# Gas pressure sintering furnace

**Who needs it**
- Makers of technical ceramics and hard metal in pilot and small-series work.
- They now debind, sinter and densify in separate furnaces, and break parts in between. They want one furnace for all three steps.

**What it must do**
- Charge 180 x 180 x 250 mm, 20 kg with trays, one batch a day. Charges tolerate carbon.
- 1,800 °C within 4 hours.
- 9 bar of nitrogen or argon at full heat.
- 0.01 Pa when cold, clean and empty.
- Catch 0.7 litre of binder per batch; clean out without undoing a pipe.

**Use and safety**
- One person loads from a trolley, without a hoist. Charge floor no higher than 1.2 m.
- Opens by hand with under 100 N and leaves the whole mouth clear.
- Cannot be unlocked above 0.05 bar, even if the controller fails.
- Cooling continues through a power cut.
- Touchable surfaces under 60 °C.
- EU pressure equipment and machinery rules apply.

**Room and services**
- 1.75 m wide, 2.0 m deep, 2.5 m high, closed, with all fittings. Under 2,000 kg dry.
- Three-phase 400 V with neutral, fused at 100 A.
- Chiller water at 2 to 3 bar, G1 both ways; town water G1/2; drain G1.
- Air at 6 bar, 8 mm tube. Nitrogen and argon, 10 mm tube. Safety vent, 20 mm pipe.

**Volume and cost**
- 20 a year.
- Factory cost at most €95,000.

**Who makes it**
- We build industrial furnaces, with our own fabrication, machining and assembly shops. Foundries, forges, moulders, gear cutters, sheet and tube firms, ceramic and graphite suppliers, coaters and printing bureaus are within reach.

The designer's answer:

## What the gas and the charge ask for

I lay the vessel out to work at 10 bar, with a safety valve at 11, so that 9 bar can be held without the valve simmering. The muffle, a graphite box round the charge, is 204 x 204 mm inside and 305 mm long. That leaves 12 mm for sweep gas on either side of the charge. The floor is designed for 25 kg, the heater for 2,000 °C.

## Loading from the front

An upright vessel saves floor. But the charge would go almost half a metre down a well, and 20 kg then needs a hoist. A lying vessel lets the muffle slide out onto a trolley. With the axis 1,120 mm up, the charge floor is at 1,022 mm.

## The hot zone sets the bore

Metal shields would keep the vacuum cleaner. In dense gas, though, heat is carried between the shields, and refractory sheet strains the cost aim. The charge tolerates carbon, so heater, muffle and insulation are graphite. Two 30 mm rigid felt boards with a foil between them make each wall.

The square steel casing's corners then reach 324 mm from the axis, and the bore radius is 335. A third board would push the corners to 367 mm. The seal circle would grow from 704 to about 790 mm, and the force on the door by a quarter.

With 0.6 W/mK assumed for felt in dense nitrogen, the walls lose 1.1 m² x 0.6 x 1,750 / 0.06 = 19 kW. Heating 45 kg of charge and graphite in 4 hours takes 45 x 1.8 x 1,780 / 14,400 = 10 kW. A 45 kW heater leaves a third for stems, posts and a poorer felt.

## A shell that stays cool

The shell is 8 mm stainless steel 304 with 20 mm of water round it and a 4 mm jacket. Hoop stress at 10 bar is 1 x 335 / 8 = 42 MPa. The heads are dished. A flat door would need about 33 mm of plate to stay near 140 MPa; the dished one is 8 mm thick, which helps the mass limit. A baffle in the door's jacket sends the water round the hub.

## Holding the door shut

At 10 bar the 704 mm seal circle carries 389 kN. Swing bolts could hold that, but at 138 MPa that means eight M24 nuts to undo and tighten for every batch. Instead, a ring with eight teeth turns 22.5° over eight teeth on the door. The 48 M16 screws that hold the ring to its rear retainer stay tight.

- Each ring tooth is 30 mm thick and about 183 mm wide at its root. With 48.7 kN acting 21.5 mm out, it bends at 38 MPa.
- The teeth's flats, less their lead-in ramps, bear at about 31 MPa on the two narrowest teeth.
- The screws carry 52 MPa in plain tension. The overhung lip pries on them, and I estimate 200 MPa, or 220 at 11 bar, so they are class 12.9. Even so, vessel practice allows them only a quarter of their strength, 1,220 / 4 = 305 MPa. With 24 screws it would be 400 MPa, so there are 48, for twice the drilling and tapping.

The ring is 42CrMo4. The ramps draw the door onto a lip seal that stands 2 mm proud. The door also rocks 0.57° each way on an upright pin in its arm, so that it can lie flat.

## A lock that gas keeps shut

A worm gear motor turns the ring through a 20-tooth pinion and a sector of 250-tooth pitch: 65 N m x 12.5 = 812 N m before losses. The worm does not run back. A 16 mm pin then shoots about 20 mm into the ring's retainer.

Software alone is not enough for the brief. A diaphragm switch opens the coil leads of the ring motor's contactors above 0.03 bar, whatever the controller asks.

## Heat at low voltage

At 400 V the heater would strike arcs in rough vacuum. A transformer in the base gives 41 V, and 41 x 640 x √3 = 45 kW. Copper bars 60 x 8 mm carry 1.9 A/mm² beside their bolt holes. Water-cooled electrodes enter through three nozzles on the right, next to the switchgear bay.

## Binder and vacuum

Drawn through the main valve, binder would set on its seats. So it leaves the muffle by its own graphite nozzle, duct and port, into a water-cooled pot ahead of every valve. The sump holds 0.89 litre below the outlet pipe. Its lid carries no line and drops off after eight bolts.

A vane pump roughs the vessel and a 1,000 l/s diffusion pump finishes. A turbo pump would need no oil, but it costs more and suffers from dust; the cost aim decides.

## Water without power

Six branches leave one manifold and return to another. If chiller pressure falls below 1.5 bar, town water enters by itself, and a spring opens the return to the drain. Neither needs current.

## Making twenty a year

Twenty a year will not pay for casting patterns or forging dies.

- **Vessel and door:** rolled and welded shells, spun heads, flanges from rolled rings. The two faces at the door seal and the door's teeth are cut after welding, because welding pulls them out of true.
- **Frame:** sawn S235 tube, mostly 60 to 80 mm across with 3 mm walls, welded.
- **Covers:** 2 mm sheet, laser-cut, bent and powder-coated.
- **Hot zone:** graphite plate and felt cut on a router, rods turned.
- **Shared pieces:** one flange serves the vacuum spool and the condenser; one deck is the muffle's floor and roof.

Pumps, valves, regulators, transformer, gear motor, track rollers, seals and control gear are bought.

## Order of assembly

1. Weld the frame; fit transformer and water manifolds.
2. Build the vessel with ring, retainers and pin; set it on its legs; fit the ring's drive and the hinge bracket.
3. Build the hot zone on the bench and slide it in; add stems, electrodes and thermocouples.
4. Add vacuum line, condenser, hoses and switchgear.
5. Fit front panels, muffle, inner door and pressure door.
6. Fit gas panel, rear covers, cabinet doors and roof.

## Check against the brief

- **Charge size and weight:** met, 204 x 204 x 305 mm clear for 180 x 180 x 250. With 25 kg and the muffle's own weight at mid-span the hearth bends at about 15 MPa where its channels leave 7 mm; fine-grained graphite breaks at about 40.
- **1,800 °C in 4 hours:** to be tested; the felt's conductivity is assumed.
- **One batch a day:** not shown; the hours for binder removal and cooling must be worked out.
- **9 bar:** the design is for 10 bar; pressure test and approval, which must cover the safety valve's 11 bar, to come.
- **0.01 Pa:** to be tested.
- **Binder:** volume met, 0.89 litre for 0.7; how much condenses is to be tested. Cleaning without undoing a pipe: met.
- **Loading:** height met, floor at 1,022 mm of 1,200 allowed. The full muffle weighs nearly 30 kg, and the trolley needs a tray that reaches 190 mm in to the hearth; to be tested.
- **Opening:** mouth of the hot chamber clear, met; the door swings 100° and the inner door 90°, to end 165 mm left of the axis, at the edge of the 330 mm wide chamber. At a friction of 0.15 the hinge bushes ask about 16 N at the handle; the hoses' drag is to be tested.
- **Unlocking:** by motor, the switch is set to 0.03 bar; to be tested. The motor's shaft has no socket for an emergency key, because only the pin and a look at the dial gauge would stand against it; after a power cut the charge waits for current.
- **Power cut:** to be tested; it relies on town water pressure.
- **60 °C surfaces:** to be tested.
- **Room:** met, 1,571 x 1,793 x 2,269 mm over knobs, hinges, door arm, water valves and signal tower, in 1,750 x 2,000 x 2,500.
- **Mass:** estimated at 1,600 kg; to be weighed.
- **Services:** those listed, met; 50 kW draws about 72 A of 100. Pump exhaust, gas vent and water relief valve need lines of their own, which the buyer has yet to be asked for.
- **EU rules:** to be assessed.
- **Cost:** not costed; the parts and hours must be priced against €95,000. Diffusion pump, graphite hot zone, fabricated vessel and shared pieces serve it.

Weak spots still open: an estimated 0.75 mm lift of the door at 10 bar, which the seal's lips must follow on a trial piece, or be made to stand further out; and thermocouple sheaths that take up carbon and wear out, and need a tougher material or a fixed date for renewal.

The prying on the retainer screws remains a risk: it must be calculated with preload and daily load cycle before release, then checked in the pressure test.

design.py (build123d, millimetres) builds the pieces and their assembly, and ends with product, the parts list, where each made piece names the folder of its shop programs. Part 1 of 10:

FILE: design.py
"""Front-loading gas pressure sintering furnace: 1 MPa, 2000 C, work space 200 x 200 x 300."""
from math import acos, asin, atan2, ceil, copysign, cos, degrees, pi, radians, sin, sqrt, tan

from build123d import *


# ---- Cabinet: x from the left wall, y back from the front panel, z up from the floor
WIDTH, DEPTH, HEIGHT = 1550, 1425, 1850
SHEET, BEND_R, RELIEF = 2, 2, 2
CHAMFER, FASCIA = 50, 75                        # front corners; depth of the front covers
SKIRT_Z, BASE_TOP, SEAM_Z, BAND_Z = 70, 160, 1120, 1770
COLUMN_X = 1140                                 # seam between front panel and control column
SIDE_LIP, FRONT_LIP, LIP_INSET = 20, 30, 20
SIDE_LENGTH = DEPTH - SHEET - FASCIA
MID_X, MID_Y = WIDTH / 2, FASCIA + SIDE_LENGTH / 2
SKIRT_SCREW_Z, LOWER_SCREW_Z, UPPER_SCREW_Z = (95, 135), (195, 660, 1085), (1155, 1735)
SERVICE_TOP = 520                               # rear panel with the water and air ports
SERVICE_SCREW_Z, ACCESS_SCREW_Z = (195, 485), (555, 1085)  # no line passes the access cover over the pumps
REAR_SCREW_Z = ACCESS_SCREW_Z + UPPER_SCREW_Z
HAND_HOLES, HAND_HOLE = [(x, 1040) for x in (170, 970)], (100, 30, 12)  # it is lifted off by two hand holes
SIGHT_SLOT = (12, 50)                           # the pump's oil is read through a slot
SILL_SHEET, SILL_LIP = 3, 45
SILL_SCREW_X, LIP_SCREW_Y = (-650, -450, -250, 0, 250, 450, 650), 18
COLUMN_BOLT_Z = (400, 800, 1600)
VENT_SLOT, VENT_PITCH, VENT_COUNT, VENT_Z = (6, 100), 40, 20, (660, 1660)
ROOF_GAP, ROOF_SCREW_Y = 1, (-450, 0, 450)

# ---- Frame of welded tube
RAIL, POST, TUBE_WALL, TUBE_R = 80, 60, 3, 6
BASE_Z, TOP_Z = BASE_TOP - RAIL / 2, HEIGHT - SHEET - POST / 2
RAIL_X = (SHEET + RAIL / 2, WIDTH - SHEET - RAIL / 2)
RAIL_Y = (FASCIA + RAIL / 2, DEPTH - SHEET - RAIL / 2)
POST_X = (SHEET + POST / 2, WIDTH - SHEET - POST / 2)
POST_Y = (FASCIA + POST / 2, DEPTH - SHEET - POST / 2)
REAR_SCREW_X = (POST_X[0], COLUMN_X - POST / 4, COLUMN_X + POST / 4, POST_X[1])
CORNER_Y = (SIDE_LENGTH - RAIL) / 2             # feet, eyes and side screws, from the middle
CORNERS = [(x, y) for x in RAIL_X for y in RAIL_Y]
EYE_INSET = 10                                  # the furnace is lifted with a spreader, so that the eyes are pulled plumb
EYES = [(x, y) for x in (RAIL_X[0] + EYE_INSET, RAIL_X[1] - EYE_INSET) for y in RAIL_Y]
CROSS_LENGTH, BEARER_LENGTH = WIDTH - 2 * (SHEET + RAIL), SIDE_LENGTH - 2 * RAIL
POST_LENGTH = TOP_Z - POST / 2 - BASE_TOP
BOSS_D, FOOT_THREAD = 35, 16
FLOOR_Z, DRAIN_D = BASE_TOP - RAIL - SHEET, 10
TOP_BEARER_X = (420, COLUMN_X)
LEG_SPAN, LEG_LENGTH, CAP, CAP_BOLT = 660, 445, (120, 70, 15), 55
DECK_BAR, DECK_Z = (700, 60, 10), BASE_TOP + 10
SERVICE_TUBE, SERVICE_X, SERVICE_Y = 40, TOP_BEARER_X[0], 820  # an upright behind the vessel carries hoses and cables
SERVICE_ARM, SERVICE_ARM_Z = 420, 1400
CABLE_Y, CABLE_BEARER = 475, TOP_BEARER_X[1] - TOP_BEARER_X[0] - POST  # a tube over the vessel carries the sensors' cables

# ---- Two locked doors in the right wall open the switchgear bay; places are from the hinge's seam and from mid-height
BAY_OPENING, BAY_GAP, BAY_LIP, BAY_SWING = SIDE_LENGTH - 2 * POST, 4, 20, 120
BAY_Z, BAY_HALF = (BASE_TOP + BAND_Z) / 2, BAY_OPENING / 2
BAY_DOOR, BAY_MARGIN = (BAY_HALF - 1.5 * BAY_GAP, BAND_Z - BASE_TOP - 2 * BAY_GAP), 50  # each door laps its window by the margin
BAY_REACH = BAY_DOOR[0] + BAY_GAP               # from the hinge's seam to the seam between the doors
BAY_SEAL, BAY_SQUEEZE, BAY_FRAME = (10, 10), 3, 3  # the doors' lips press into a foam strip on the frame
BAY_REBATE = BAY_LIP + BAY_SEAL[1] - BAY_SQUEEZE
BAY_RIB = (60, 18, 20, 1400)                    # a top hat: crown, height, flanges, length
BAY_HINGE, BAY_HINGE_V = (12, 6, 60, 30, 3), (-650, 0, 650)  # barrel, pin, height, wing, its thickness
LOCK_D, LOCK_TONGUE, LOCKS = 22, (35, 20, 4), [(BAY_REACH - 70, v) for v in (-400, 400)]
BAY_SWITCH, BOND_U, BOND_V = (BAY_REACH - 36, 770), 30, (-540, -400)  # the earth lead's studs on frame and door
ROPE_D, ROPE_EYE, ROPE_LENGTH = 3, (12, 2), 540  # a rope from the frame to each door's rib ends its swing
ROPE_ENDS = [(15, 770), (-15, 680)]             # on frame and rib: behind the door's middle, height
BRACE_X = (COLUMN_X + POST / 2, RAIL_X[1] - RAIL / 2)
BAY_DOORS = {"front cabinet door": -1, "rear cabinet door": 1}

# ---- Vessel: u across and v up from its axis; angles from +x toward +z
AXIS_X, AXIS_Z = 590, 1120
BORE_R, WALL, WATER_GAP, JACKET_WALL = 335, 8, 20, 4
SHELL_R = BORE_R + WALL
JACKET_BORE_R = SHELL_R + WATER_GAP
JACKET_R = JACKET_BORE_R + JACKET_WALL
FACE_Y, FLANGE_THICK, FLANGE_R, SHELL_END = 60, 45, 440, 640
FLANGE_BACK = FACE_Y + FLANGE_THICK
FLANGE_NECK = (24, 70)                          # root, length: the taper keeps the flange's twist out of the shell, 95 MPa at 10 bar
SHELL_Y = FLANGE_BACK + FLANGE_NECK[1]
CROWN_R, KNUCKLE_R = 670, 67                    # DIN 28011 head
SEAL_R, SEAL_GROOVE = 352, (18, 10, 12)         # dovetail: mouth, depth, flank angle
SEAL_FOOT, SEAL_PROUD = 4, 2                    # two lips fold into the groove under about 1 N/mm, 2.2 kN in all
SEAL_EDGE, FINISH_STOCK = 0.5, 2                # the groove's broken edges; what is turned off the flanges after welding
BAFFLE_Y, BAFFLE_THICK, BAFFLE_GAP = (326, 456), 4, 20  # gap in degrees
SADDLE_Y, SADDLE_WEB, SADDLE_WRAP, SADDLE_FOOT = (175, 605), 10, 120, (820, 70, 12)
SADDLE_Z = BASE_TOP + LEG_LENGTH + CAP[2]
PORT_D, PORT_BORE, PORT_R = 35, 14, (330, 400)
THERMOCOUPLE_Y = (326, 420)
ROOF_HATCH_AT, ROOF_OPENING, ROOF_LAP = (AXIS_X, sum(THERMOCOUPLE_Y) / 2), (220, 160), 25  # the thermocouples are drawn up through the roof
ROOF_HATCH_SCREWS = [(s * (ROOF_OPENING[0] + ROOF_LAP) / 2, y) for s in (-1, 1) for y in (-65, 65)]
ROOF_FIXINGS = [(ROOF_HATCH_AT[0] + x, ROOF_HATCH_AT[1] + y) for x, y in ROOF_HATCH_SCREWS]
SAFETY_PORT, SENSOR_PORT, SWITCH_PORT, GAUGE_PORT = (90, 525), (70, 525), (110, 525), (50, 495)  # angle, y
SWEEP_Y = 420
GAS_PORTS = [(180, 285), (180, SWEEP_Y)]        # vent, feed
PORTS = [(90, y) for y in THERMOCOUPLE_Y] + [SAFETY_PORT, SENSOR_PORT, SWITCH_PORT] + GAS_PORTS + [GAUGE_PORT]
BRANCH_SOCKET, SOCKETS = (28, 17, 24), [(225, 280), (90, 605)]  # water sockets: diameter, height, spigot; their places on the jacket
G18, G14, G38, G12, G1 = (9.73, 0.907), (13.16, 1.337), (16.66, 1.337), (20.96, 1.814), (33.25, 2.309)  # ISO 228: diameter, pitch
G18_DEPTH, G14_DEPTH, G12_DEPTH, G1_DEPTH = 7, 14, 20, 24
G14_STUD, G12_STUD = 10, 14
PLUGS = {G18: (8, 5, None), G12: (14, 10, (26, 4)), G1: (16, 17, (39, 5))}  # DIN 906 and 908: length, key, collar
LIFTING_LUG, SHACKLE_HOLE = (100, 62, 12), (26, 34)  # base, height, plate; diameter, height
LIFTING_LUGS = [(angle, y) for y in (200, 580) for angle in (50, 130)]
VENT_PIPE, VENT_PIPE_WALL, VENT_PIPE_OUT, SAFETY_OUTLET = 20, 1.5, 35, (42, 38)  # outlet: reach, height
VENT_PIPE_Y, VENT_PIPE_Z = SAFETY_PORT[1] + SAFETY_OUTLET[0] - 15, AXIS_Z + PORT_R[1] + SAFETY_OUTLET[1]
VENT_PIPE_LENGTH = DEPTH + VENT_PIPE_OUT - VENT_PIPE_Y
HANGER = (30, 6, 245)
DIAL_X, DIAL_Z = AXIS_X + (VENT_PIPE_Z - AXIS_Z) / tan(radians(GAUGE_PORT[0])), VENT_PIPE_Z  # the vessel's gauge looks out through the rear cover
DIAL, DIAL_Y, SNUBBER, DIAL_LEG = (63, 28), DEPTH - 8, 65, 90  # diameter, depth; its back; the shank by which it is clipped; its port

# ---- Locking ring
RING_R, ROOT_R, TIP_R, RING_FRONT, TOOTH_THICK = 480, 447, 411, -10, 30
TEETH, RING_GAP_ANGLE, PANEL_GAP = 8, 21.5, 4
LOCK_TURN = 180 / TEETH
TOOTH_ANGLES = [(2 * k + 1) * LOCK_TURN for k in range(TEETH)]  # the door's teeth, and the gaps of the unlocked ring
TOOTH_ROOT = 5                                  # the cutter's radius at the roots
RING_PLAY = 0.15                                # along the axis, at teeth and retainer
RING_BACK = FLANGE_BACK + RING_PLAY
SHOULDER_R, FLANGE_STEP, RING_CLEAR = 432, 12, 2  # the flange's rim lies between the ring's shoulder and its retainer
RETAINER_R, RETAINER_THICK, RETAINER_SPLIT = 410, 25, 1
RETAINER_BACK = RING_BACK + RETAINER_THICK
RING_SCREW_R, RING_SCREWS, ACCESS_D = 463.5, 48, 28  # plates behind the screws have holes for them
RING_SCREW_ANGLES = [(k + 0.5) * 360 / RING_SCREWS for k in range(RING_SCREWS)]
ROLLER_D, ROLLER_ANGLES = 35, (45, 135, 225, 315)
ROLLER_R = RETAINER_R - ROLLER_D / 2
ROLLER_COLLAR, ROLLER_STUD, ROLLER_POCKET = (20, 14), 32, (36, 30)  # the eccentric collar; the pocket of the stud's nut
DOWEL_ANGLES = (30, 150)                        # two dowels place each half of the rollers' track
GREASE_R, GREASE_ANGLES = 428, (30, 150)        # nipples feed the thrust face of each retainer

# ---- Ring drive and safety pin
MODULE, SECTOR_TEETH, PINION_TEETH, BACKLASH, PRESSURE_ANGLE = 4, 250, 20, 0.4, 20
SECTOR_SPAN, SECTOR_R, SECTOR_THICK = (60.5, 103.5), 448, 20
SECTOR_SCREW_ANGLES = [a for a in RING_SCREW_ANGLES if SECTOR_SPAN[0] < a < SECTOR_SPAN[1]]
PINION_V = MODULE * (SECTOR_TEETH + PINION_TEETH) / 2
PINION_Y, PINION_WIDTH, PINION_COLLAR, SHAFT_D, SHAFT_WASHER = 128, 25, 35, 25, 4
KEY, KEY_SEAT = (8, 7, 50), 4                   # DIN 6885
DRIVE_PLATE_Y, DRIVE_PLATE, DRIVE_HEAD = 172, (150, 15), (110, 490, 600)  # head: width, from, to
DRIVE_BACK = DRIVE_PLATE_Y + DRIVE_PLATE[1]
WORM_CENTRES, WORM_FACES, WORM_HUB, WORM_SPIGOT, WORM_CIRCLE = 50, 87, 92, 70, 85  # worm box 050
WORM_HUB_Y = DRIVE_BACK - (WORM_HUB - WORM_FACES) / 2
PIN_V, PIN_D, PIN_STROKE, PIN_TIP_Y, PIN_STUD = 428, 16, 25, 135, (8, 10)
CYLINDER_SQUARE, ROD_OUT, CYLINDER_LENGTH = 32.5, 7, 44 + PIN_STROKE  # ISO 21287, bore 32
PIN_BACK = DRIVE_BACK - ROD_OUT
GUIDE, GUIDE_Y, GUIDE_SCREW_U = (90, 24), 133, 32
DOG_U = (GUIDE[0] + PIN_D) / 2                  # the stop dowels meet the guide's sides
DOG_ANGLE = degrees(asin(DOG_U / PIN_V))
DOG_ANGLES = (90 + DOG_ANGLE, 90 - DOG_ANGLE - LOCK_TURN)
DOG_LENGTH, DOG_SEAT, SWITCH_GAP = 40, 20, 2
SWITCH_V = PIN_V * cos(radians(DOG_ANGLE))
DOOR_SWITCH, DOOR_SWITCH_GAP = (390, 65), 1     # radius, angle: it looks through the vessel's flange at the door
GUARD_Y, GUARD_THICK, GUARD_SKIRT, GUARD_SCREW_U = 119, 3, 37, 20
GUARD = [(320, 340), (320, 440), (60, DRIVE_HEAD[2] + GUARD_THICK)]  # its right edge, from below
GUARD_SCREWS = [(s * GUARD_SCREW_U, DRIVE_PLATE[1] / 2, DRIVE_HEAD[2]) for s in (-1, 1)]  # on the drive plate

# ---- Door
DOOR_RIM_R, DOOR_TOOTH_ANGLE, TOOTH_CUTBACK = 402, 17, 1.5  # the two teeth at the hinge lose their outer flanks, so that all swing clear of the ring however the door is rocked
DOOR_TEETH = [(a - DOOR_TOOTH_ANGLE / 2 + TOOTH_CUTBACK * (a == 180 - LOCK_TURN), a + DOOR_TOOTH_ANGLE / 2 - TOOTH_CUTBACK * (a == 180 + LOCK_TURN)) for a in TOOTH_ANGLES]
DOOR_GAPS = [(end, end + (start - end) % 360) for (_, end), (start, _) in zip(DOOR_TEETH, DOOR_TEETH[1:] + DOOR_TEETH[:1])]
DOOR_TOOTH_Y = RING_FRONT + TOOTH_THICK + RING_PLAY
STEP_R, STEP_Y = 381, 11
DOOR_EYE = (0, (DOOR_TOOTH_Y + FACE_Y) / 2, DOOR_RIM_R)  # M12 for an eye bolt while the door is hung
TOOTH_PAD_R, TOOTH_RELIEF, TOOTH_RAMP = DOOR_RIM_R + TOOTH_ROOT, 5, (60, 4)  # each tooth has a greased ramp that falls further than the door's switch sees
RAMP_ANGLES = [start for start, _ in DOOR_TEETH]
DOOR_FACE_Y = -60
FACE_RING_THICK, BAND_WALL, DOME_WALL = 15, 10, 6  # the door's jacket bears 3 bar of water
DOME_R, DOME_RISE = 287, 75
DOME_CROWN = (DOME_R ** 2 + DOME_RISE ** 2) / (2 * DOME_RISE)
DOME_Y, DOOR_HEAD_Y = DOOR_FACE_Y - DOME_RISE, -86  # outer apexes
HUB_D, HUB_LENGTH, HUB_TONGUE = 100, 74.5, (40, 80, 20)
SWIVEL_PIN, SWIVEL_GAP = (12, 120), 0.5         # the door rocks on an upright pin in the arm, and so lies flat on its seal
SWIVEL_TURN, WINDOW_PLAY = round(degrees(atan2(SWIVEL_GAP, HUB_D / 2)), 2), 1
KEEPER_D = 8                                    # a cross pin shuts the bore at each end of the swivel pin, behind the badge
KEEPER_V = (SWIVEL_PIN[1] + KEEPER_D) / 2 + WINDOW_PLAY
HANDLE_U, HANDLE_WIDTH, HANDLE_PITCH, HANDLE_Y = 227, 22, 148, -90
HANDLE_OUTER = [(0, 84), (22, 84), (54, 48)]    # stand-off, half height
HANDLE_INNER = [(47, 46, 6), (30, 63, 6), (0, 63)]  # the cutter's radius in the corners
HANDLE_SEAT, HANDLE_BOSS = 8, (20, 18)
HOSE_D, HOSE_HOLE, HOSE_Y, HOSE_X, HOSE_Z, ELBOW_REACH = 22, 26, -78, 107, (930, 870), 12
ELBOW_TAIL, CRIMP = (12, 9, 22), (24.5, 20, 1.5)  # the barbed tail in the hose: outside, bore, length; the sleeve over it: outside, length, collar
ELBOWS = [(-302, -140), (-267, -200)]           # water in, water out
BLEED_Y = -33                                   # a plug at the top of the band lets the air out of the water jacket

# ---- Hinge and arm
HINGE_X, HINGE_Y, BARREL_D, HINGE_HEIGHT, SHOULDER = 87, -21, 40, 270, 20
HINGE_SLOT_X, HINGE_SLOT_HEIGHT = 64, 280
HINGE_CAP, BRACKET_THICK = 8, BARREL_D          # the barrel turns between two thin caps, flush with them
HINGE_PIN_D, HINGE_PIN_HEAD, BARREL_BORE, BUSH_D, BUSH_LENGTH = 20, (26, 2), 21, 23, 30
HINGE_PIN_FIT = 0.04                            # the pin is so tight in the upper cap, and so free below it
THRUST_D, THRUST_THICK, BARREL_GAP = 35, 4, 0.5  # the thrust bearing lies sunk in the barrel's foot
THROAT, THROAT_Y, THROAT_R = HINGE_HEIGHT - 2 * HINGE_CAP, 12, 10
BARREL_Z, BARREL_LENGTH = AXIS_Z - THROAT / 2 + BARREL_GAP, THROAT - 2 * BARREL_GAP
BUSH_Z = (THRUST_THICK - BARREL_GAP, BARREL_LENGTH - BUSH_LENGTH)
DOOR_SWING, STOP_X = 100, 66                    # the arm's root meets the heads of two locked screws at full swing
STOP_NOTCH = 17                                 # the front panel's edge is notched round their heads
STOP_RIB, RIB_HOLE_V = (10, 40), (-105, -50, 50, 105)  # a rib on the bracket's flank takes them: height, width; its clamping holes
STOP_SCREWS, STOP_TAPPED = [(STOP_X, AXIS_Z + v) for v in (-15, 15)], 30
PAD_Y, PAD_THICK, RIB_THICK = (155, 240), 20, 10
PAD_X = HINGE_X + BRACKET_THICK / 2
HINGE_BOLTS = [(y, v) for y in (180, 215) for v in (-116, 0, 116)]  # their play sets the door upright
ARM_HEIGHT, ARM_THICK, ARM_FRONT, ARM_KNEE_Y, ARM_SLANT = 200, 20, -167, -73, 27
ARM_FLAT, BADGE_THICK = 17.3, 3
STOP_REACH = HINGE_X - STOP_X + 5.7             # to the outer edge of a head's flat
STOP_Y = HINGE_Y + (ARM_THICK / 2 + STOP_REACH * sin(radians(DOOR_SWING - 90))) / cos(radians(DOOR_SWING - 90))  # the top of the heads
SWIVEL_Y, HUB_Y = ARM_FRONT + ARM_THICK / 2, ARM_FRONT + ARM_THICK + SWIVEL_GAP
ARM_X = HINGE_X - ARM_THICK / 2
ARM_WEB = (ARM_KNEE_Y - ARM_FRONT) / sin(radians(ARM_SLANT))
ARM_CREASE_X = ARM_X + ARM_WEB * cos(radians(ARM_SLANT))
KNEE_MITRE, CREASE_MITRE = (ARM_THICK * tan(radians(a)) for a in ((90 - ARM_SLANT) / 2, ARM_SLANT))

# ---- Hot zone
ZONE_Y, ZONE_LENGTH, ZONE_HALF, FELT, FELT_LEAD = 160, 430, 165, 30, 1.5
LINER, LINER_GAP, END_LINER, FOIL = 3, 1.5, 320, 0.4  # hot-face plates and their room to grow; the vapour barrier between the felts
INNER_HALF = ZONE_HALF + LINER                  # the hot faces of inner felt, foil and outer felt
FOIL_HALF, OUTER_HALF = INNER_HALF + FELT, INNER_HALF + FELT + FOIL
CASING_HALF = OUTER_HALF + FELT                 # inside the sheet
CASING_OUT, CASING_SEAM = CASING_HALF + SHEET, 100
ZONE_END = ZONE_Y + ZONE_LENGTH
CASING_Y, CASING_END = ZONE_Y + 5, ZONE_END + 2 * FELT + FOIL
FELT_BOLT, FELT_HOLE, FELT_BOLT_Y, END_BOLT, SHEATH_HOLE = 75, 8.5, (270, 490), 70, PORT_BORE
END_BOLTS = [(u, v) for u in (-END_BOLT, END_BOLT) for v in (-END_BOLT, END_BOLT)]
HEARTH_POST_Y, HEARTH_POST_U, HEARTH_POST_D, POST_SOCKET, POST_SPIGOT, POST_SEAT = (215, 555), 70, 16, 25.2, 10, 8
POST_CUP = (25, 10, 5)                          # diameter, height, floor: alumina parts each slim post from the steel, and 130 W pass
HEARTH_POSTS = [(u, y) for y in HEARTH_POST_Y for u in (-HEARTH_POST_U, HEARTH_POST_U)]
CROSS_BAR, RUNNER, RUNNER_U, RUNNER_Y, RUNNER_SCREW_Y = (420, 40, 15), (30, 6), 195, (120, 600), 138
RUNNER_SLOT = 15                                # across: the hot cross bars grow 1.6 to each side
LEDGE_V, LEDGE_U, LEDGE_THICK = -(CASING_OUT + CROSS_BAR[2] + RUNNER[1]), 176, 10
LOOP_Y, CAGE, ROD_D, ROD_THREAD, ROD_OFFSET = (245, 375, 505), 135, 20, 16, 16
BLOCK, BLOCK_LENGTH, HEATER_NUT, ROD_HOLE, ROD_SCREWED, STEM_SCREWED = 30, 62, (24, 10), 16.5, 23, 28
RUN_OUT = 6                                     # a tapped hole is opened so deep, where a spigot's thread runs out
NUT_SINK, NUT_NOTCH = 8, 36                     # the nuts sit in steps, 13 from the liners; the hot cage grows by 4
FEED_V, SPACER, SPACER_GAP = -90, (24, 13, 6), 3  # spacer: diameter, spigot diameter and length; the feed block floats over it with its electrode
ROD_LENGTH, FEED_ROD_LENGTH, ROD_END = 2 * CAGE - BLOCK, CAGE - FEED_V - BLOCK, BLOCK - NUT_SINK + HEATER_NUT[1]
FEED_Y = [y + ROD_OFFSET for y in LOOP_Y]
GROWTH, PACKING = 0.0082, 5                     # the hot casing grows away from the runners' screws; soft felt round each stem's sleeve takes it up
FEED_HOLES = [(y - round(GROWTH * (y - RUNNER_SCREW_Y) / 2, 1), FEED_V - round(GROWTH * (FEED_V - LEDGE_V) / 2, 1)) for y in FEED_Y]  # y, v: in line with the stems at half heat
REST_U, REST_D, REST_SPIGOT = 95, 20, 12        # two insulators under each loop take its weight off the stem
RESTS = [(u, y) for u in (-REST_U, REST_U) for y in FEED_Y]
REST_HEIGHT = ZONE_HALF - CAGE - ROD_D / 2
HEARTH, HEARTH_Y, HEARTH_V, TONGUE, TONGUE_GAP, HEARTH_STOP = (230, 395, 12), 180, -110, (20, 4), 25, 8
HEARTH_RELIEF = (40, 5)                         # a channel over each heater rod keeps the hearth 8 from it: width, depth
MUFFLE, MUFFLE_WALL, MUFFLE_Y, MUFFLE_LENGTH, MUFFLE_GROOVE = 228, 12, 210, 335, 4
MUFFLE_V, MUFFLE_BACK = HEARTH_V + MUFFLE / 2, (315, 10)
MUFFLE_SCREWS = [(u * (MUFFLE - MUFFLE_WALL) / 2, y) for u in (-1, 1) for y in (40, 280)]
LID_THICK, LID_PLUG, LID_GRIP = 10, 10, (60, 14, 12)
INNER_DOOR_Y, PAN_LIP = ZONE_Y - 2 * FELT - FOIL - SHEET, 32
INNER_HINGE_U, INNER_HINGE_Y, INNER_V, LEAF_THICK = -CASING_OUT - 11, 96, (-140, 140), 8
INNER_PIN, INNER_STOP, INNER_SWING, LEAF_EYE = (KEEPER_D, ARM_THICK), 40, 90, 10
LUG_Y = (170, 210)                              # hinge arms and clamp lugs on the casing
CLAMP_U, CLAMP_THREAD, CLAMP_STUD_D, CLAMP_DOG = CASING_OUT + 18, 10, 12, (32, 45, 20, 12)  # the long tail's weight turns a dog shut
CLAMP_STOP = (-27, 17)                          # a pin on the door, over the nose, keeps a hot, slack dog from turning past
CLAMP_LUG, CLAMP_SHANK, CLAMP_THREADED = 20, 85, 32
CLAMP_TURN, CLAMP_PITCH = 90, 1.5               # a lock nut ends the dog's quarter turn
GRIP_D, GRIP_SPAN, GRIP_RISE, GRIP_U = 8, 110, 45, 170
MUFFLE_VENT, MUFFLE_VENTS = 10, [(25, z) for z in (-60, 0, 60)]  # sweep gas enters the muffle at its front, and leaves with the binder by its back
DEWAX_BORE, DEWAX_D, DEWAX_BODY, DEWAX_TAIL, DEWAX_LEAD = 20, 28, 32, 20, 2  # a graphite nozzle through the rear insulation
DEWAX_PIPE, DEWAX_NOSE = (35, 2, 200), ZONE_END - MUFFLE_Y - MUFFLE_BACK[0]  # diameter, wall, length: it touches nothing cold, and ends inside the condenser
DEWAX_OUT, DEWAX_DUCT, DEWAX_LAP = (80, -200), 50, 30  # a duct on the hot casing falls to the pipe: the pipe's place, the duct's side, its ends past the holes
DEWAX_FALL = sqrt(DEWAX_OUT[0] ** 2 + DEWAX_OUT[1] ** 2)
DEWAX_PORT, DEWAX_FACE_Y = (50, 38, 3, 10), 835  # the pipe's own nozzle through the rear heads: outside, bore, lead-in, its bolts
SWEEP_D, SWEEP_BORE, SWEEP_LENGTH, SWEEP_SCREWED, SWEEP_HEAD, SWEEP_SOCKET = ROD_THREAD, 9, 91, 32, (25, 8), (10.6, 15)
SWEEP_JET, SWEEP_JET_AT, SWEEP_END = 4, 80, 8   # cross holes, their depth under the head, the wall at the tip
LANCE_COLLAR, LANCE_GROWTH = (18, 5.5), 4       # the collar lies loose under the connector, so that the lance tilts with the hot casing
LANCE_SEAT = PORT_R[1] - G12_DEPTH
LANCE_LENGTH = LANCE_SEAT + LANCE_COLLAR[1] - (CASING_OUT + SWEEP_HEAD[1] - SWEEP_SOCKET[1]) - LANCE_GROWTH

# ---- Power feedthroughs, measured outward from the nozzle's face
NOZZLE_U, NOZZLE_LENGTH, NOZZLE_D, NOZZLE_BORE = 420, 115, 70, 50
FEED_FLANGE_D, NOZZLE_FLANGE, FEED_CIRCLE = 120, 20, 96
FEED_SEAL_R, FEED_CORD, FEED_GROOVE = 33, 4, (5.4, 3.1)
FEED_GROOVE_BORE = 62.4                         # as for vacuum, the ring is stretched over the groove's inner wall, and so stays in the upright face
COLLAR_THICK, COLLAR_LENGTH, ELECTRODE_FLANGE = 8, 40, 14  # the PTFE ends deep in the cooled nozzle
LAP_FLANGE, BACKING_BORE, BACKING_GAP = (80, 8), 50, 0.5  # the electrode turns under a loose ring until it is tight on its stem
PACKING_SQUEEZE = 0.6                           # the soft felt grips the hot sleeve by so much
SLEEVE_LENGTH = 89.5                            # two alumina tubes, a hot and a cool one, lie between the felt and the PTFE, with 3 to spare for the casing's growth
ELECTRODE_D, ELECTRODE_IN, ELECTRODE_OUT, ELECTRODE_BORE, ELECTRODE_TIP = 36, 160, 90, 18, (20, 25)
STEM_D, STEM_SOCKET, STEM_LENGTH = 35, 34, NOZZLE_U - ELECTRODE_IN - CAGE - BLOCK / 2
BOLT_SLEEVE, BOLT_SLEEVE_FIT, SLEEVE_D = (12, 18, 3), 0.06, 46  # the insulating sleeves are pressed into the loose ring
BAR, BAR_AT, BAR_NUT, BAR_END = (60, 8), 52, 14, 35
BRAID_BOLT_Z, BRAID_BEND = (780, 820), 60       # a braid from each bar to the transformer takes up the frame's errors and the hum
TRANSFORMER_FEET, TERMINAL_U, TERMINAL_Z, TERMINAL_PITCH = (400, 260), 220, 630, 40
TRANSFORMER_ROW = (12, [s * TRANSFORMER_FEET[0] / 2 for s in (-1, 1)])
TRANSFORMER_Y, LIMB_PITCH, COIL_Z = FEED_Y[1], 180, (105, 335)
PRIMARY, PRIMARY_PITCH = (-30, 115, 390), 30    # the 400 V terminals, on the transformer

# ---- Vacuum system
PIPE_D, PIPE_WALL, NECK_Y, NOZZLE_FACE_Y = 114.3, 4, 762, 880
PN16_RIM, PN16_CIRCLE, PN16_HOLE, PN16_FACE, PN16_THICK = 220, 180, 18, (158, 2), 20  # EN 1092 DN100
F160_RIM, F160_CIRCLE, F160_BORE, F160_THICK = 225, 200, 150, 16  # ISO 1609
KF_RIM, KF_NECK, KF_BORE, KF_SEAT, KF_EDGE, KF_GAP, KF_LEG = 55, 44, 38, (41.2, 2.5), 3, 4, 65  # ISO 2861 KF40
F160_SEAL_R, F160_CORD, F160_GROOVE = 84, 5, (6.6, 3.9)
FLANGE_SOCKET, PIPE_PLAY, GASKET, GASKET_SQUEEZE = 10, 0.2, 2, 0.5
BALL_VALVE_LENGTH, SPOOL_LENGTH, ANGLE_LEG, BAFFLE_HEIGHT = 140, 130, 140, 50
BALL_VALVE_Y = NOZZLE_FACE_Y + GASKET + BALL_VALVE_LENGTH / 2
SPOOL_Y = NOZZLE_FACE_Y + 2 * GASKET + BALL_VALVE_LENGTH
STACK_Y = SPOOL_Y + SPOOL_LENGTH + ANGLE_LEG    # axis of angle valve and diffusion pump
DIFFUSION_TOP = AXIS_Z - ANGLE_LEG - BAFFLE_HEIGHT
RISER, STUB_ROOT = 205, 48                      # the roughing line stands this far right of and before the stack
RISER_X, RISER_Y = AXIS_X + RISER, STACK_Y - RISER
STUB_U = RISER - KF_LEG - KF_GAP
STUB_GAP, ROUGHING_BLOCK = 10, (60, 75, 40)     # the roughing pipe: two stubs welded into a block; its width, reach from the axis, height
ROUGHING_LENGTH, FILTER_LENGTH, BELLOWS_LENGTH = 2 * (STUB_U - STUB_ROOT) + STUB_GAP, 110, 80
ROUGHING_Z = AXIS_Z - KF_LEG - KF_GAP - ROUGHING_LENGTH
ROUGHING_AT = Vector(RISER_X, RISER_Y, ROUGHING_Z + ROUGHING_LENGTH / 2)
LOOP_BELLOWS_Z = ROUGHING_Z - KF_GAP - BELLOWS_LENGTH  # a bellows closes the loop of roughing and backing lines
TEE_Z = LOOP_BELLOWS_Z - KF_GAP - KF_LEG
CONDENSER_NECK, CONDENSER_INLET, CONDENSER_FLANGE = 110, 44, 12  # the binder condenser hangs on the vessel, ahead of every valve; heights from its inlet
CONDENSER_AT = Vector(AXIS_X + DEWAX_OUT[0], DEWAX_FACE_Y + CONDENSER_NECK, AXIS_Z + DEWAX_OUT[1])
CONDENSER_TOP, CONDENSER_HEAD = ROUGHING_AT.Z + ROUGHING_BLOCK[2] / 2 - CONDENSER_AT.Z, (14, 3)  # the head's thickness, and its spigot
DIP_TOP, DIP_U, SUMP_DEPTH = CONDENSER_TOP - CONDENSER_HEAD[0], 33, 100  # the sump under the dip pipe holds 0.9 litres
CONDENSER_FOOT = DIP_TOP - DEWAX_PIPE[2] - SUMP_DEPTH
CONDENSER_JACKET = (130, 170, 6)                # diameter, height, lip: it leaves the inlet warm, so that no binder sets there
CONDENSER_DRAIN, CONDENSER_OUTLET = (0, 0, CONDENSER_FOOT - F160_THICK), (41, 0, CONDENSER_TOP)
FILTER_Z = TEE_Z - KF_LEG - KF_GAP - FILTER_LENGTH
BELLOWS_Z = FILTER_Z - KF_GAP - BELLOWS_LENGTH
FORELINE = RISER * sqrt(2) - 2 * KF_LEG - KF_GAP
JETS = [(14, -30), (28, -125), (42, -220)]      # the diffusion pump's stages: chimney radius, height
FORELINE_ARM = TEE_Z - KF_LEG - KF_GAP - DIFFUSION_TOP - 55
FORELINE_PORT, FORELINE_GAUGE = (FORELINE, -32, FORELINE_ARM), (30, 75)  # a gauge reads the pump's backing pressure: diameter, length
PUMP_FEET_X, PUMP_FEET_Y, MIST_FILTER, MIST_SPIGOT = 95, (SERVICE_Y, 1150), (150, 280), 70
PUMP_ROW = (8, [RISER + s * PUMP_FEET_X for s in (-1, 1)])
SIGHT_GLASS = (220, 110)
POPPET_LIFT, SMALL_LIFT, SMALL_SEAT = 60, 22, -21
SPOOL_SOCKET, SPOOL_SOCKET_V = (25, 20), 70     # diameter, length; its seat from the axis
BYPASS_PORT = (0, -52, ROUGHING_BLOCK[2] / 2)   # a small valve behind the condenser starts the evacuation gently, and alone is open while binder comes off
BYPASS_DRILLING, BYPASS_WELL, BYPASS_PLUG = 6, 26, 12  # the cross drilling to the bore; the depths of the port's and the plug's holes
BYPASS_Z, BYPASS_ORIFICE, BYPASS_LIFT, COIL_LEAD = 1240, 5, 2, (-14, 0, 62)

# ---- Gas panel; places are (y, z)
RECESS_Y, RECESS_Z, RECESS_DEPTH, RECESS_LIP = (250, 1350), (265, 1015), 88, 20
GAS_PLATE_THICK, GAS_PLATE_LAP = 3, 4
RECESS_SCREW_Y, RECESS_SCREW_INSET = (265, 610, 955, 1300), 10
RECESS_SCREWS = [(y, z) for y in RECESS_SCREW_Y for z in (RECESS_Z[0] + RECESS_SCREW_INSET, RECESS_Z[1] - RECESS_SCREW_INSET)]
GAS_X, GAS_TUBE, GAS_WALL, TUBE_SEAT = 62, 10, 1, 12
GAS_BEND = 15                                   # the corners are bent, not mitred
REGULATOR_Y, REGULATOR_Z, REGULATOR_LEG = (1279, 1171), 868, 68
CHECK_Y, CHECK_Z, CHECK_LENGTH, CHECK_PORT = (1057, 960, 830, 752, 596, 470, 402), 873, 82, 71
CHECK_SEATS, INLET_CHECKS = (20, 60), 2         # the first two let gas in, the other five let it out
NEEDLES = list(zip(CHECK_Y, (711, 530, 530, 711)))
NEEDLE_LEG, NEEDLE_PITCH, NEEDLE_TURNS = 62, 1, 3
HEADER_Y, RELIEF_Z, RELIEF_LEG = 655, 840, 35
RELIEF_Y = (HEADER_Y, HEADER_Y + CHECK_Y[5] - CHECK_Y[4])
TEE_LEG, NITROGEN_Z, ARGON_Z, HEADER_Z = 40, 460, 390, (672, 556, 440)
BULKHEAD_D, BULKHEAD_END = 16, 108              # M16 x 1.5 through the plate
FERRULE_NUT, BULKHEAD_GAP = (19, 15.5, 8), 18   # ISO 8434-1, 10 L: flats, length, screwed on; the free tube lets it slide back
AIR_SET_X, AIR_SET_Y, AIR_SET_Z, AIR_SET_SCREWS = 45, 668, 400, [(-22.5, -45), (22.5, -45)]
BANK_Y, BANK_Z, BANK_STATIONS, BANK_PITCH, BANK_BASE = 471, 375, 10, 21, 20
BANK_SCREWS = [(y, z) for y in (-113, 113) for z in (-20, 20)]
AIR_SET_FIXINGS = [(AIR_SET_Y + y, AIR_SET_Z + z) for y, z in AIR_SET_SCREWS]
BANK_FIXINGS = [(BANK_Y + y, BANK_Z + z) for y, z in BANK_SCREWS]
BULKHEADS = [(y, REGULATOR_Z) for y in REGULATOR_Y] + [(y, CHECK_Z + CHECK_PORT) for y in CHECK_Y]
IN_TEE, IN_NEEDLE, IN_CHECK = TEE_LEG - TUBE_SEAT, NEEDLE_LEG - TUBE_SEAT, CHECK_Z + TUBE_SEAT
IN_REGULATOR, IN_RELIEF = REGULATOR_Z - REGULATOR_LEG + TUBE_SEAT, RELIEF_LEG - TUBE_SEAT
HIGH_Z, LOW_Z = NEEDLES[0][1], NEEDLES[1][1]
PANEL_RUNS = {                                  # each tube's corners, from seat to seat
    "Fill supply tube": [(REGULATOR_Y[1] + IN_TEE, NITROGEN_Z), (REGULATOR_Y[0], NITROGEN_Z), (REGULATOR_Y[0], IN_REGULATOR)],
    "Sweep supply tube": [(REGULATOR_Y[1], NITROGEN_Z + IN_TEE), (REGULATOR_Y[1], IN_REGULATOR)],
    "Argon riser tube": [(CHECK_Y[0], ARGON_Z + IN_TEE), (CHECK_Y[0], HIGH_Z - IN_NEEDLE)],
    "Argon branch tube": [(CHECK_Y[0] - IN_TEE, ARGON_Z), (CHECK_Y[1], ARGON_Z), (CHECK_Y[1], LOW_Z - IN_NEEDLE)],
    "Short valve tube": [(CHECK_Y[0], HIGH_Z + IN_NEEDLE), (CHECK_Y[0], IN_CHECK)],
    "Long valve tube": [(CHECK_Y[1], LOW_Z + IN_NEEDLE), (CHECK_Y[1], IN_CHECK)],
    "Hand vent tube": [(HEADER_Y + IN_TEE, HEADER_Z[2]), (CHECK_Y[2], HEADER_Z[2]), (CHECK_Y[2], LOW_Z - IN_NEEDLE)],
    "Vent branch tube": [(HEADER_Y + IN_TEE, HEADER_Z[1]), (CHECK_Y[3], HEADER_Z[1]), (CHECK_Y[3], HIGH_Z - IN_NEEDLE)],
    "Middle header tube": [(HEADER_Y, HEADER_Z[1] + IN_TEE), (HEADER_Y, HEADER_Z[0] - IN_TEE)],
    "Relief tube": [(RELIEF_Y[0] - IN_RELIEF, RELIEF_Z), (CHECK_Y[4], RELIEF_Z), (CHECK_Y[4], IN_CHECK)],
    "Blow off tube": [(HEADER_Y - IN_TEE, HEADER_Z[0]), (RELIEF_Y[1], HEADER_Z[0]), (RELIEF_Y[1], RELIEF_Z - IN_TEE)],
    "Exhaust tube": [(HEADER_Y - IN_TEE, HEADER_Z[2]), (CHECK_Y[6] + IN_TEE, HEADER_Z[2])],
    "Dump tube": [(CHECK_Y[6], HEADER_Z[2] + IN_TEE), (CHECK_Y[6], IN_CHECK)],
}

# ---- Gas lines behind the plate
AIR_VALVE_LEG, PLUNGER_LIFT, METER_LEG, CONNECTOR, LINK_GAP = 32, 8, 62, 30, 6
HOLLOW_BAR, BLOCK_FLAT = (35, 15), 14           # the gas blocks' stock: outside, bore; their port faces lie so far from the axis
BLOCK_LUG, GAS_BLOCK_SCREW = (25, 35, 5), 26    # a lug stands up from the axis, with its screw so high
BLOCK_POST = (14, 14)                           # diameter, tapped depth
AIR_VALVE_X = BULKHEAD_END + BULKHEAD_GAP + AIR_VALVE_LEG
BLOCK_FACE = AIR_VALVE_X + AIR_VALVE_LEG + LINK_GAP + CONNECTOR
BLOCK_X, BLOCK_Z, BLOCK_SEAT = BLOCK_FACE + BLOCK_FLAT, CHECK_Z + CHECK_PORT, BLOCK_FACE - BLOCK_LUG[2]
VENT_BLOCK, FEED_BLOCK = (370, 860), (930, 1310)
VENT_POST_Y, FEED_POST_Y = (530, 680), (1005, 1225)
DROP_Z = BLOCK_Z - BLOCK_FLAT - CONNECTOR - LINK_GAP - AIR_VALVE_LEG  # the two nitrogen valves hang under the feed block
METER_Z = DROP_Z - AIR_VALVE_LEG - LINK_GAP - METER_LEG
IN_BULKHEAD, IN_VESSEL = BULKHEAD_END - TUBE_SEAT, AXIS_X - PORT_R[1] - CONNECTOR + TUBE_SEAT
LINE_X, LOOP_X, FEED_TURN_Y = 125, 150, 875
BYPASS_ENDS = [CONDENSER_AT + CONDENSER_OUTLET, ROUGHING_AT + BYPASS_PORT]
BYPASS_BENDS = [Vector(end.X, end.Y, BYPASS_Z) for end in BYPASS_ENDS]
BYPASS_WAY = (BYPASS_BENDS[1] - BYPASS_BENDS[0]).normalized()
BYPASS_AT = (BYPASS_BENDS[0] + BYPASS_BENDS[1]) / 2
GAUGE_TAP = Vector(AXIS_X, GAUGE_PORT[1], AXIS_Z) + Vector(cos(radians(GAUGE_PORT[0])), 0, sin(radians(GAUGE_PORT[0]))) * (PORT_R[1] + CONNECTOR - TUBE_SEAT)
GAS_RUNS = {name: [(GAS_X, y, z) for y, z in run] for name, run in PANEL_RUNS.items()} | {
    name: [(BLOCK_X, y, z + TUBE_SEAT), (BLOCK_X, y, z - 40), (LOOP_X, y, z - 40), (LOOP_X, y, REGULATOR_Z), (IN_BULKHEAD, y, REGULATOR_Z)]
    for name, y, z in zip(("Fill loop tube", "Sweep loop tube"), REGULATOR_Y, (DROP_Z - AIR_VALVE_LEG, METER_Z - METER_LEG))} | {
    "Vent line tube": [(BLOCK_X, VENT_BLOCK[0] - CONNECTOR + TUBE_SEAT, BLOCK_Z), (BLOCK_X, GAS_PORTS[0][1], BLOCK_Z),
                       (LINE_X, GAS_PORTS[0][1], BLOCK_Z), (LINE_X, GAS_PORTS[0][1], AXIS_Z), (IN_VESSEL, GAS_PORTS[0][1], AXIS_Z)],
    "Feed line tube": [(BLOCK_X, FEED_BLOCK[0] - CONNECTOR + TUBE_SEAT, BLOCK_Z), (BLOCK_X, FEED_TURN_Y, BLOCK_Z), (LINE_X, FEED_TURN_Y, BLOCK_Z),
                       (LINE_X, FEED_TURN_Y, AXIS_Z), (LINE_X, GAS_PORTS[1][1], AXIS_Z), (IN_VESSEL, GAS_PORTS[1][1], AXIS_Z)],
    "Bypass tube": [BYPASS_ENDS[0] + (0, 0, CONNECTOR - TUBE_SEAT), BYPASS_BENDS[0], BYPASS_AT - BYPASS_WAY * (AIR_VALVE_LEG - TUBE_SEAT)],
    "Gauge line tube": [GAUGE_TAP, (DIAL_X, GAUGE_PORT[1], DIAL_Z), (DIAL_X, DIAL_Y - DIAL_LEG + TUBE_SEAT, DIAL_Z)],
    "Short link tube": [(0, 0, 0), (0, 0, LINK_GAP + 2 * TUBE_SEAT)],
    "Bulkhead link tube": [(0, 0, 0), (0, 0, BULKHEAD_GAP + 2 * TUBE_SEAT)],
    "Long link tube": [(0, 0, 0), (0, 0, BULKHEAD_GAP + LINK_GAP + 2 * (AIR_VALVE_LEG + TUBE_SEAT))],
}

# ---- Water
MANIFOLD_TUBE, MANIFOLD_LENGTH, MANIFOLD_X = 40, 440, (340, 460)
MANIFOLD_BOSS, MANIFOLD_FOOT = 45, (80, 30, 5)
MANIFOLD_Z = DECK_Z + MANIFOLD_FOOT[2] + MANIFOLD_TUBE / 2
BRANCH_Z = MANIFOLD_Z + MANIFOLD_TUBE / 2 + BRANCH_SOCKET[1]
BRANCH_Y = [-75 - 65 * k for k in range(6)]     # from the manifold's rear end
MANIFOLD_DECK_Y, MANIFOLD_SCREW_U = (PUMP_FEET_Y[1], 1300), 32
MANIFOLD_END, BRANCH_HEIGHT, HOSE_TAIL = DEPTH - SHEET, 60, 25
BRANCHES = dict(zip(("pump", "baffle", "condenser", "jacket", "electrode", "door"), (MANIFOLD_END + y for y in BRANCH_Y)))
WATER_HOSE, EXHAUST_HOSE, HOSE_BEND, LINK_BEND = (20, 13), (33, 25), 80, 65  # hoses: outside, bore
STRAP, STRAP_REACH = (15, 0.6), 20              # DIN 3016 band; from its screw to the line that it holds

LANE_U, LANE_Z, LANE_Y = (LEG_SPAN + POST + WATER_HOSE[0]) / 2 + STRAP[1], (400, 455, 510), (450, 780)  # hoses pass outside the rear legs
UNION_Y, UNION_PLATE, UNION_EDGE, UNION_HEAD, UNION_THREAD, FERRULE = 100, 4, 23, 8, 26, (12, 44)  # ferrule: thread, length
NIPPLE_HEAD, NIPPLE_BEND = 12, (11, 23)         # the angled nipple's tail: reach, height
HEAD_SIDE, HEAD_LENGTH, HEAD_IN, HEAD_OUT, LINK_DROP = 28, 50, 40, 11, 220  # water heads; the links' length keeps the phases apart
CONDENSER_SOCKET, CONDENSER_TAILS = CONDENSER_JACKET[0] / 2 + BRANCH_SOCKET[1], (-200, -95)  # the sockets' faces from its axis; water in, water out
BAFFLE_TAIL, PUMP_TAIL, PUMP_TAILS = (116, 20), (60, 83), (-130, -260)
MANIFOLD_ROW = (6, [x - AXIS_X + s * MANIFOLD_SCREW_U for x in MANIFOLD_X for s in (-1, 1)])
WATER_HOLE, AIR_PORT, EXHAUST_PORT = 44, (110, 400, BULKHEAD_D), (RISER_X, DECK_Z + MIST_FILTER[1], 32)  # x, z, thread
WATER_TEE, WATER_BORE, G1_STUD = (80, 38, 34), 24, 16  # a valve outside each manifold: length, place and height of its branch
REDUCER_LENGTH, STANDBY_HEIGHT = 90, 145        # chiller water is held to 2.5 bar; town water comes in by itself when that falls under 1.5
DRAIN_LENGTH, DRAIN_AT, DRAIN_STROKE, DRAIN_SEAT = 120, 44, 20, 13  # a change-over valve on the return: its stem's place; its seats from the middle
DRAIN_PORT, DRAIN_PILOT, REDUCER_PILOT = Vector(27, -52, DRAIN_AT), Vector(-95, 30, DRAIN_AT), Vector(-34, 12, 60)  # on their valves
PILOT_ENDS = [Vector(x - port.X, MANIFOLD_END + WATER_TEE[0] + port.Z, MANIFOLD_Z + port.Y) for x, port in zip(MANIFOLD_X, (REDUCER_PILOT, DRAIN_PILOT))]
PILOT_Z = 330                                   # the pilot hose passes over the relief valve's pipe

# ---- Pilot air
AIR_MAIN, AIR_TUBE, AIR_BEND, PUSH_SEAT = 8, 6, 35, 14
PUSH_LENGTH, LONG_PUSH, PILOT_THREAD = 18, 32, (5, 0.8)
PUSH_ELBOW, AIR_ELBOW, LONG_ELBOW = (20, 13), (20, 19), (20, 34)  # reach, height; the hexagons of the tall ones stand clear of the gas plate
AIR_SET_PITCH, AIR_SET_BACK = 45, 19
AIR_SWITCH = (22, 70)                           # behind the regulator: diameter, length; under 4 bar the diffusion pump is shut off
COCK_SIDE, COCK_AT, COCK_LENGTH, COCK_PLUG, COCK_BORE = 22, 15, 42, 14, 4  # the inlet cock shuts the air off and vents the machine
STATION_Y = [(k - (BANK_STATIONS - 1) / 2) * BANK_PITCH for k in range(BANK_STATIONS)]
STATIONS = dict(zip(("dump", "vent", "argon fill", "sweep", "nitrogen fill", "backing", "roughing", "high vacuum", "isolation", "safety pin"), STATION_Y))
BANK_PORTS = {name: (y, 10) for name, y in STATIONS.items()} | {f"{name} back": (STATIONS[name], -10) for name in list(STATIONS)[-3:]}
BANK_SUPPLY = (STATION_Y[4], -12)
AIR_SET_PORTS = [(AIR_SET_Y + s * AIR_SET_PITCH, AIR_SET_Z) for s in (1, -1)]
GAS_PILOT, LINE_PILOT = (0, 22, 31), (0, -32, 53)  # ports, on their valves
BALL_PILOTS, ANGLE_PILOTS = [(u, 55, 215) for u in (-12, 12)], [(-40, 0, z) for z in (122, 220)]
PIN_PILOTS = [(0, -23.5, z) for z in (9, CYLINDER_LENGTH - 7)]  # the valve draws the pin when powered, and shoots it at rest
TIE_BASE, TIE_SADDLE, TIE_HEIGHT, TIE_PITCH = 28, (16, 22), 7, 140
TIE_HOLE, TIE_PEG = 5, (5.08, 8)                # a saddle's ribbed peg, as pushed into its plain hole: diameter, length
BRIDGE_D, BRIDGE_SPAN, BRIDGE_RISE = 8, 70, 50   # tie bridges on the vessel's jacket

# ---- Controls; places are (x, z) on the covers and (y, z) on the mounting plate
SCREEN_AT, SCREEN, SCREEN_CUTOUT, GLASS = (1312, 1384), (315, 242, 13), (300, 228), (246, 185)
STOP_AT, BUTTON_AT, BUTTON_HOLE, STOP_STROKE = (1364, 1199), (1270, 1186), 22.5, 4
TOWER_AT, TOWER_D, TOWER_BASE, LENS, LENS_RING, LENS_RIBS = (1320, 175), 50, 211, 60, 7, 24
ISOLATOR_AT, FAN_AT, GRILLE_AT, GLAND_AT = (1345, 1250), (1345, 620), (1345, 1560), (1345, 300)
ROOM_FAN_AT, MAIN_SWITCH = (980, 340), (90, 100, 90)  # a second fan cools transformer and pumps
SWITCH_SQUARE, SWITCH_PLATE, SWITCH_TAPPED = 68, (88, 8), 20  # four screws pass its plate and the panel, into its body
FAN_CUTOUT, FAN_SCREWS, FAN_DEPTH, GRILLE_THICK = 177, 190, 90, 6
GLAND_D, GLAND_LENGTH, GLAND_THREAD, GLAND_NUT = 50, 30, 14, 5
FAN_FIXINGS = [(x + a * FAN_SCREWS / 2, z + b * FAN_SCREWS / 2) for x, z in (FAN_AT, GRILLE_AT, ROOM_FAN_AT) for a in (-1, 1) for b in (-1, 1)]
SCREEN_CLAMPS = [(x, s * (SCREEN_CUTOUT[1] - 1) / 2) for s in (1, -1) for x in (-100, 100)]
MOUNT_X, MOUNT_Z, MOUNT_SCREW_Z = COLUMN_X + POST / 2, (165, 1765), (250, 730, 1210, 1690)
GEAR_X = MOUNT_X + SHEET
BACKING, BACKING_Z, BACKING_Y = 30, (345, 1160, 1420, 1670), (745, 1005)  # tubes behind the plate: rails between the mullions, uprights under the heavy gear
BACKING_SCREW_Y, BACKING_SCREW_Z = (300, 600, 900, 1200), (680, 1110)
SHIELD_Y, SHIELD_Z, SHIELD_THICK, SHIELD_EDGE = (210, 570), (600, 920), 3, 20  # insulates the plate from the bus bars
HATCH_AT, HATCH_OPENING, HATCH = (FEED_Y[1], AXIS_Z + FEED_V), (384, 150), (386, 190)  # electrodes and stems are drawn out through the plate
HATCH_SCREWS = [(y, s * (HATCH_OPENING[1] + HATCH[1]) / 4) for y in (-130, 130) for s in (-1, 1)]
EARTH_STUD = (14, 2, 2.5)                       # contact face, its height, the cable lug under the nut
EARTH_NUT = (14.2, 6, 1.1)                      # DIN 6923 M6: flange, height, the flange's thickness

# ---- Field cables
CABLES = {                                      # diameter, the cores' colours
    "5x35 cable": (30.6, "blue green-yellow brown black grey"),
    "4x1.5 cable": (8, "brown black grey green-yellow"),
    "3x1.5 cable": (7.1, "brown blue green-yellow"),
    "2x0.34 cable": (4.6, "brown black"),
    "3x0.34 cable": (4.7, "brown blue black"),
    "4x0.34 cable": (5.2, "brown white blue black"),
    "6x0.34 cable": (6, "white brown green yellow grey pink"),
    "8x0.34 cable": (6.8, "white brown green yellow grey pink blue red"),
    "12x0.34 cable": (8, "blue white brown green yellow grey pink red black violet orange"),
    "2x0.34 screened cable": (5.1, "brown white"),
    "4x0.34 screened cable": (5.7, "brown white blue black"),
    "6x0.34 screened cable": (6.5, "white brown green yellow grey pink"),
    "2x0.34 screened type C compensating cable": (5.1, "white red"),
    "2.5 mm2 green-yellow": (3.7, ""),
}
MAINS, MOTOR, SINGLE_PHASE, CONTACT, SENSOR, FOUR_CORE, SIX_CORE, EIGHT_CORE, MULTICORE, PAIR, QUAD, THREE_PAIRS, COMPENSATING, BOND = CABLES
VALVE_NETS, FLOW_NETS = ([f"{letter}{k + 1}" for k in range(len(what))] for letter, what in (("Y", STATIONS), ("FLOW", BRANCHES)))
BALL_NET = VALVE_NETS[list(STATIONS).index("isolation")]
LOOMS = {                                       # the terminal strip; each cable's kind, nets and amps
    "Ring motor cable": ("Motor terminals", {"ring motor": (MOTOR, "U3 V3 W3 PE", 0.8)}),
    "Tower cable": ("Sensor terminals", {"tower": (FOUR_CORE, "GREEN AMBER 0V RED", 0.2)}),
    "Vessel loom": ("Sensor terminals", {
        "ring open": (SENSOR, "+24V 0V UNLOCKED", 0.02), "ring locked": (SENSOR, "+24V 0V LOCKED", 0.02), "door": (SENSOR, "+24V 0V DOOR", 0.02),
        "pin out": (CONTACT, "+24V PIN_OUT", 0.01), "pin in": (CONTACT, "+24V PIN_IN", 0.01), "ball valve": (FOUR_CORE, "+24V BALL_OPEN 0V BALL_SHUT", 0.03),
        "bypass valve": (CONTACT, "BYPASS 0V", 0.35), "pressure": (PAIR, "BAR+ BAR-", 0.02),
        "pressure switch": (EIGHT_CORE, f"LOCK LOCK1 UNLOCK UNLOCK1 BALL {BALL_NET} DEWAX BYPASS", 0.35),
        "thermocouple 1": (COMPENSATING, "TC1+ TC1-", 0.01), "thermocouple 2": (COMPENSATING, "TC2+ TC2-", 0.01)}),
    "Cabinet switch loom": ("Sensor terminals", {door: (SENSOR, f"+24V 0V BAY{k}", 0.02) for k, door in enumerate(BAY_DOORS, 1)}),
    "Floor loom": ("Control terminals", {
        "gauge": (QUAD, "+24V VAC+ 0V VAC-", 0.1), "flow controller": (THREE_PAIRS, "+24V 0V GAS+ GAS- SWEEP+ SWEEP-", 0.2),
        "valve bank": (MULTICORE, " ".join(["0V", *VALVE_NETS]), 1),
        **{f"{branch} flow": (CONTACT, f"+24V {net}", 0.01) for branch, net in zip(BRANCHES, FLOW_NETS)},
        "air switch": (CONTACT, "+24V AIR", 0.01), "foreline gauge": (QUAD, "+24V FORE+ 0V FORE-", 0.05)}),
    "Pump loom": ("Load terminals", {"vane pump": (MOTOR, "U2 V2 W2 PE", 1.9), "diffusion pump": (SINGLE_PHASE, "U4 4N PE", 6.5),
                                     "room fan": (SINGLE_PHASE, "5L 5N PE", 0.1), "service panel": (BOND, "PE", 0)}),
    "Fan loom": ("Load terminals", {"cabinet fan": (SINGLE_PHASE, "5L 5N PE", 0.1)}),
}
FIELD = {name: cable for _, cables in LOOMS.values() for name, cable in cables.items()}
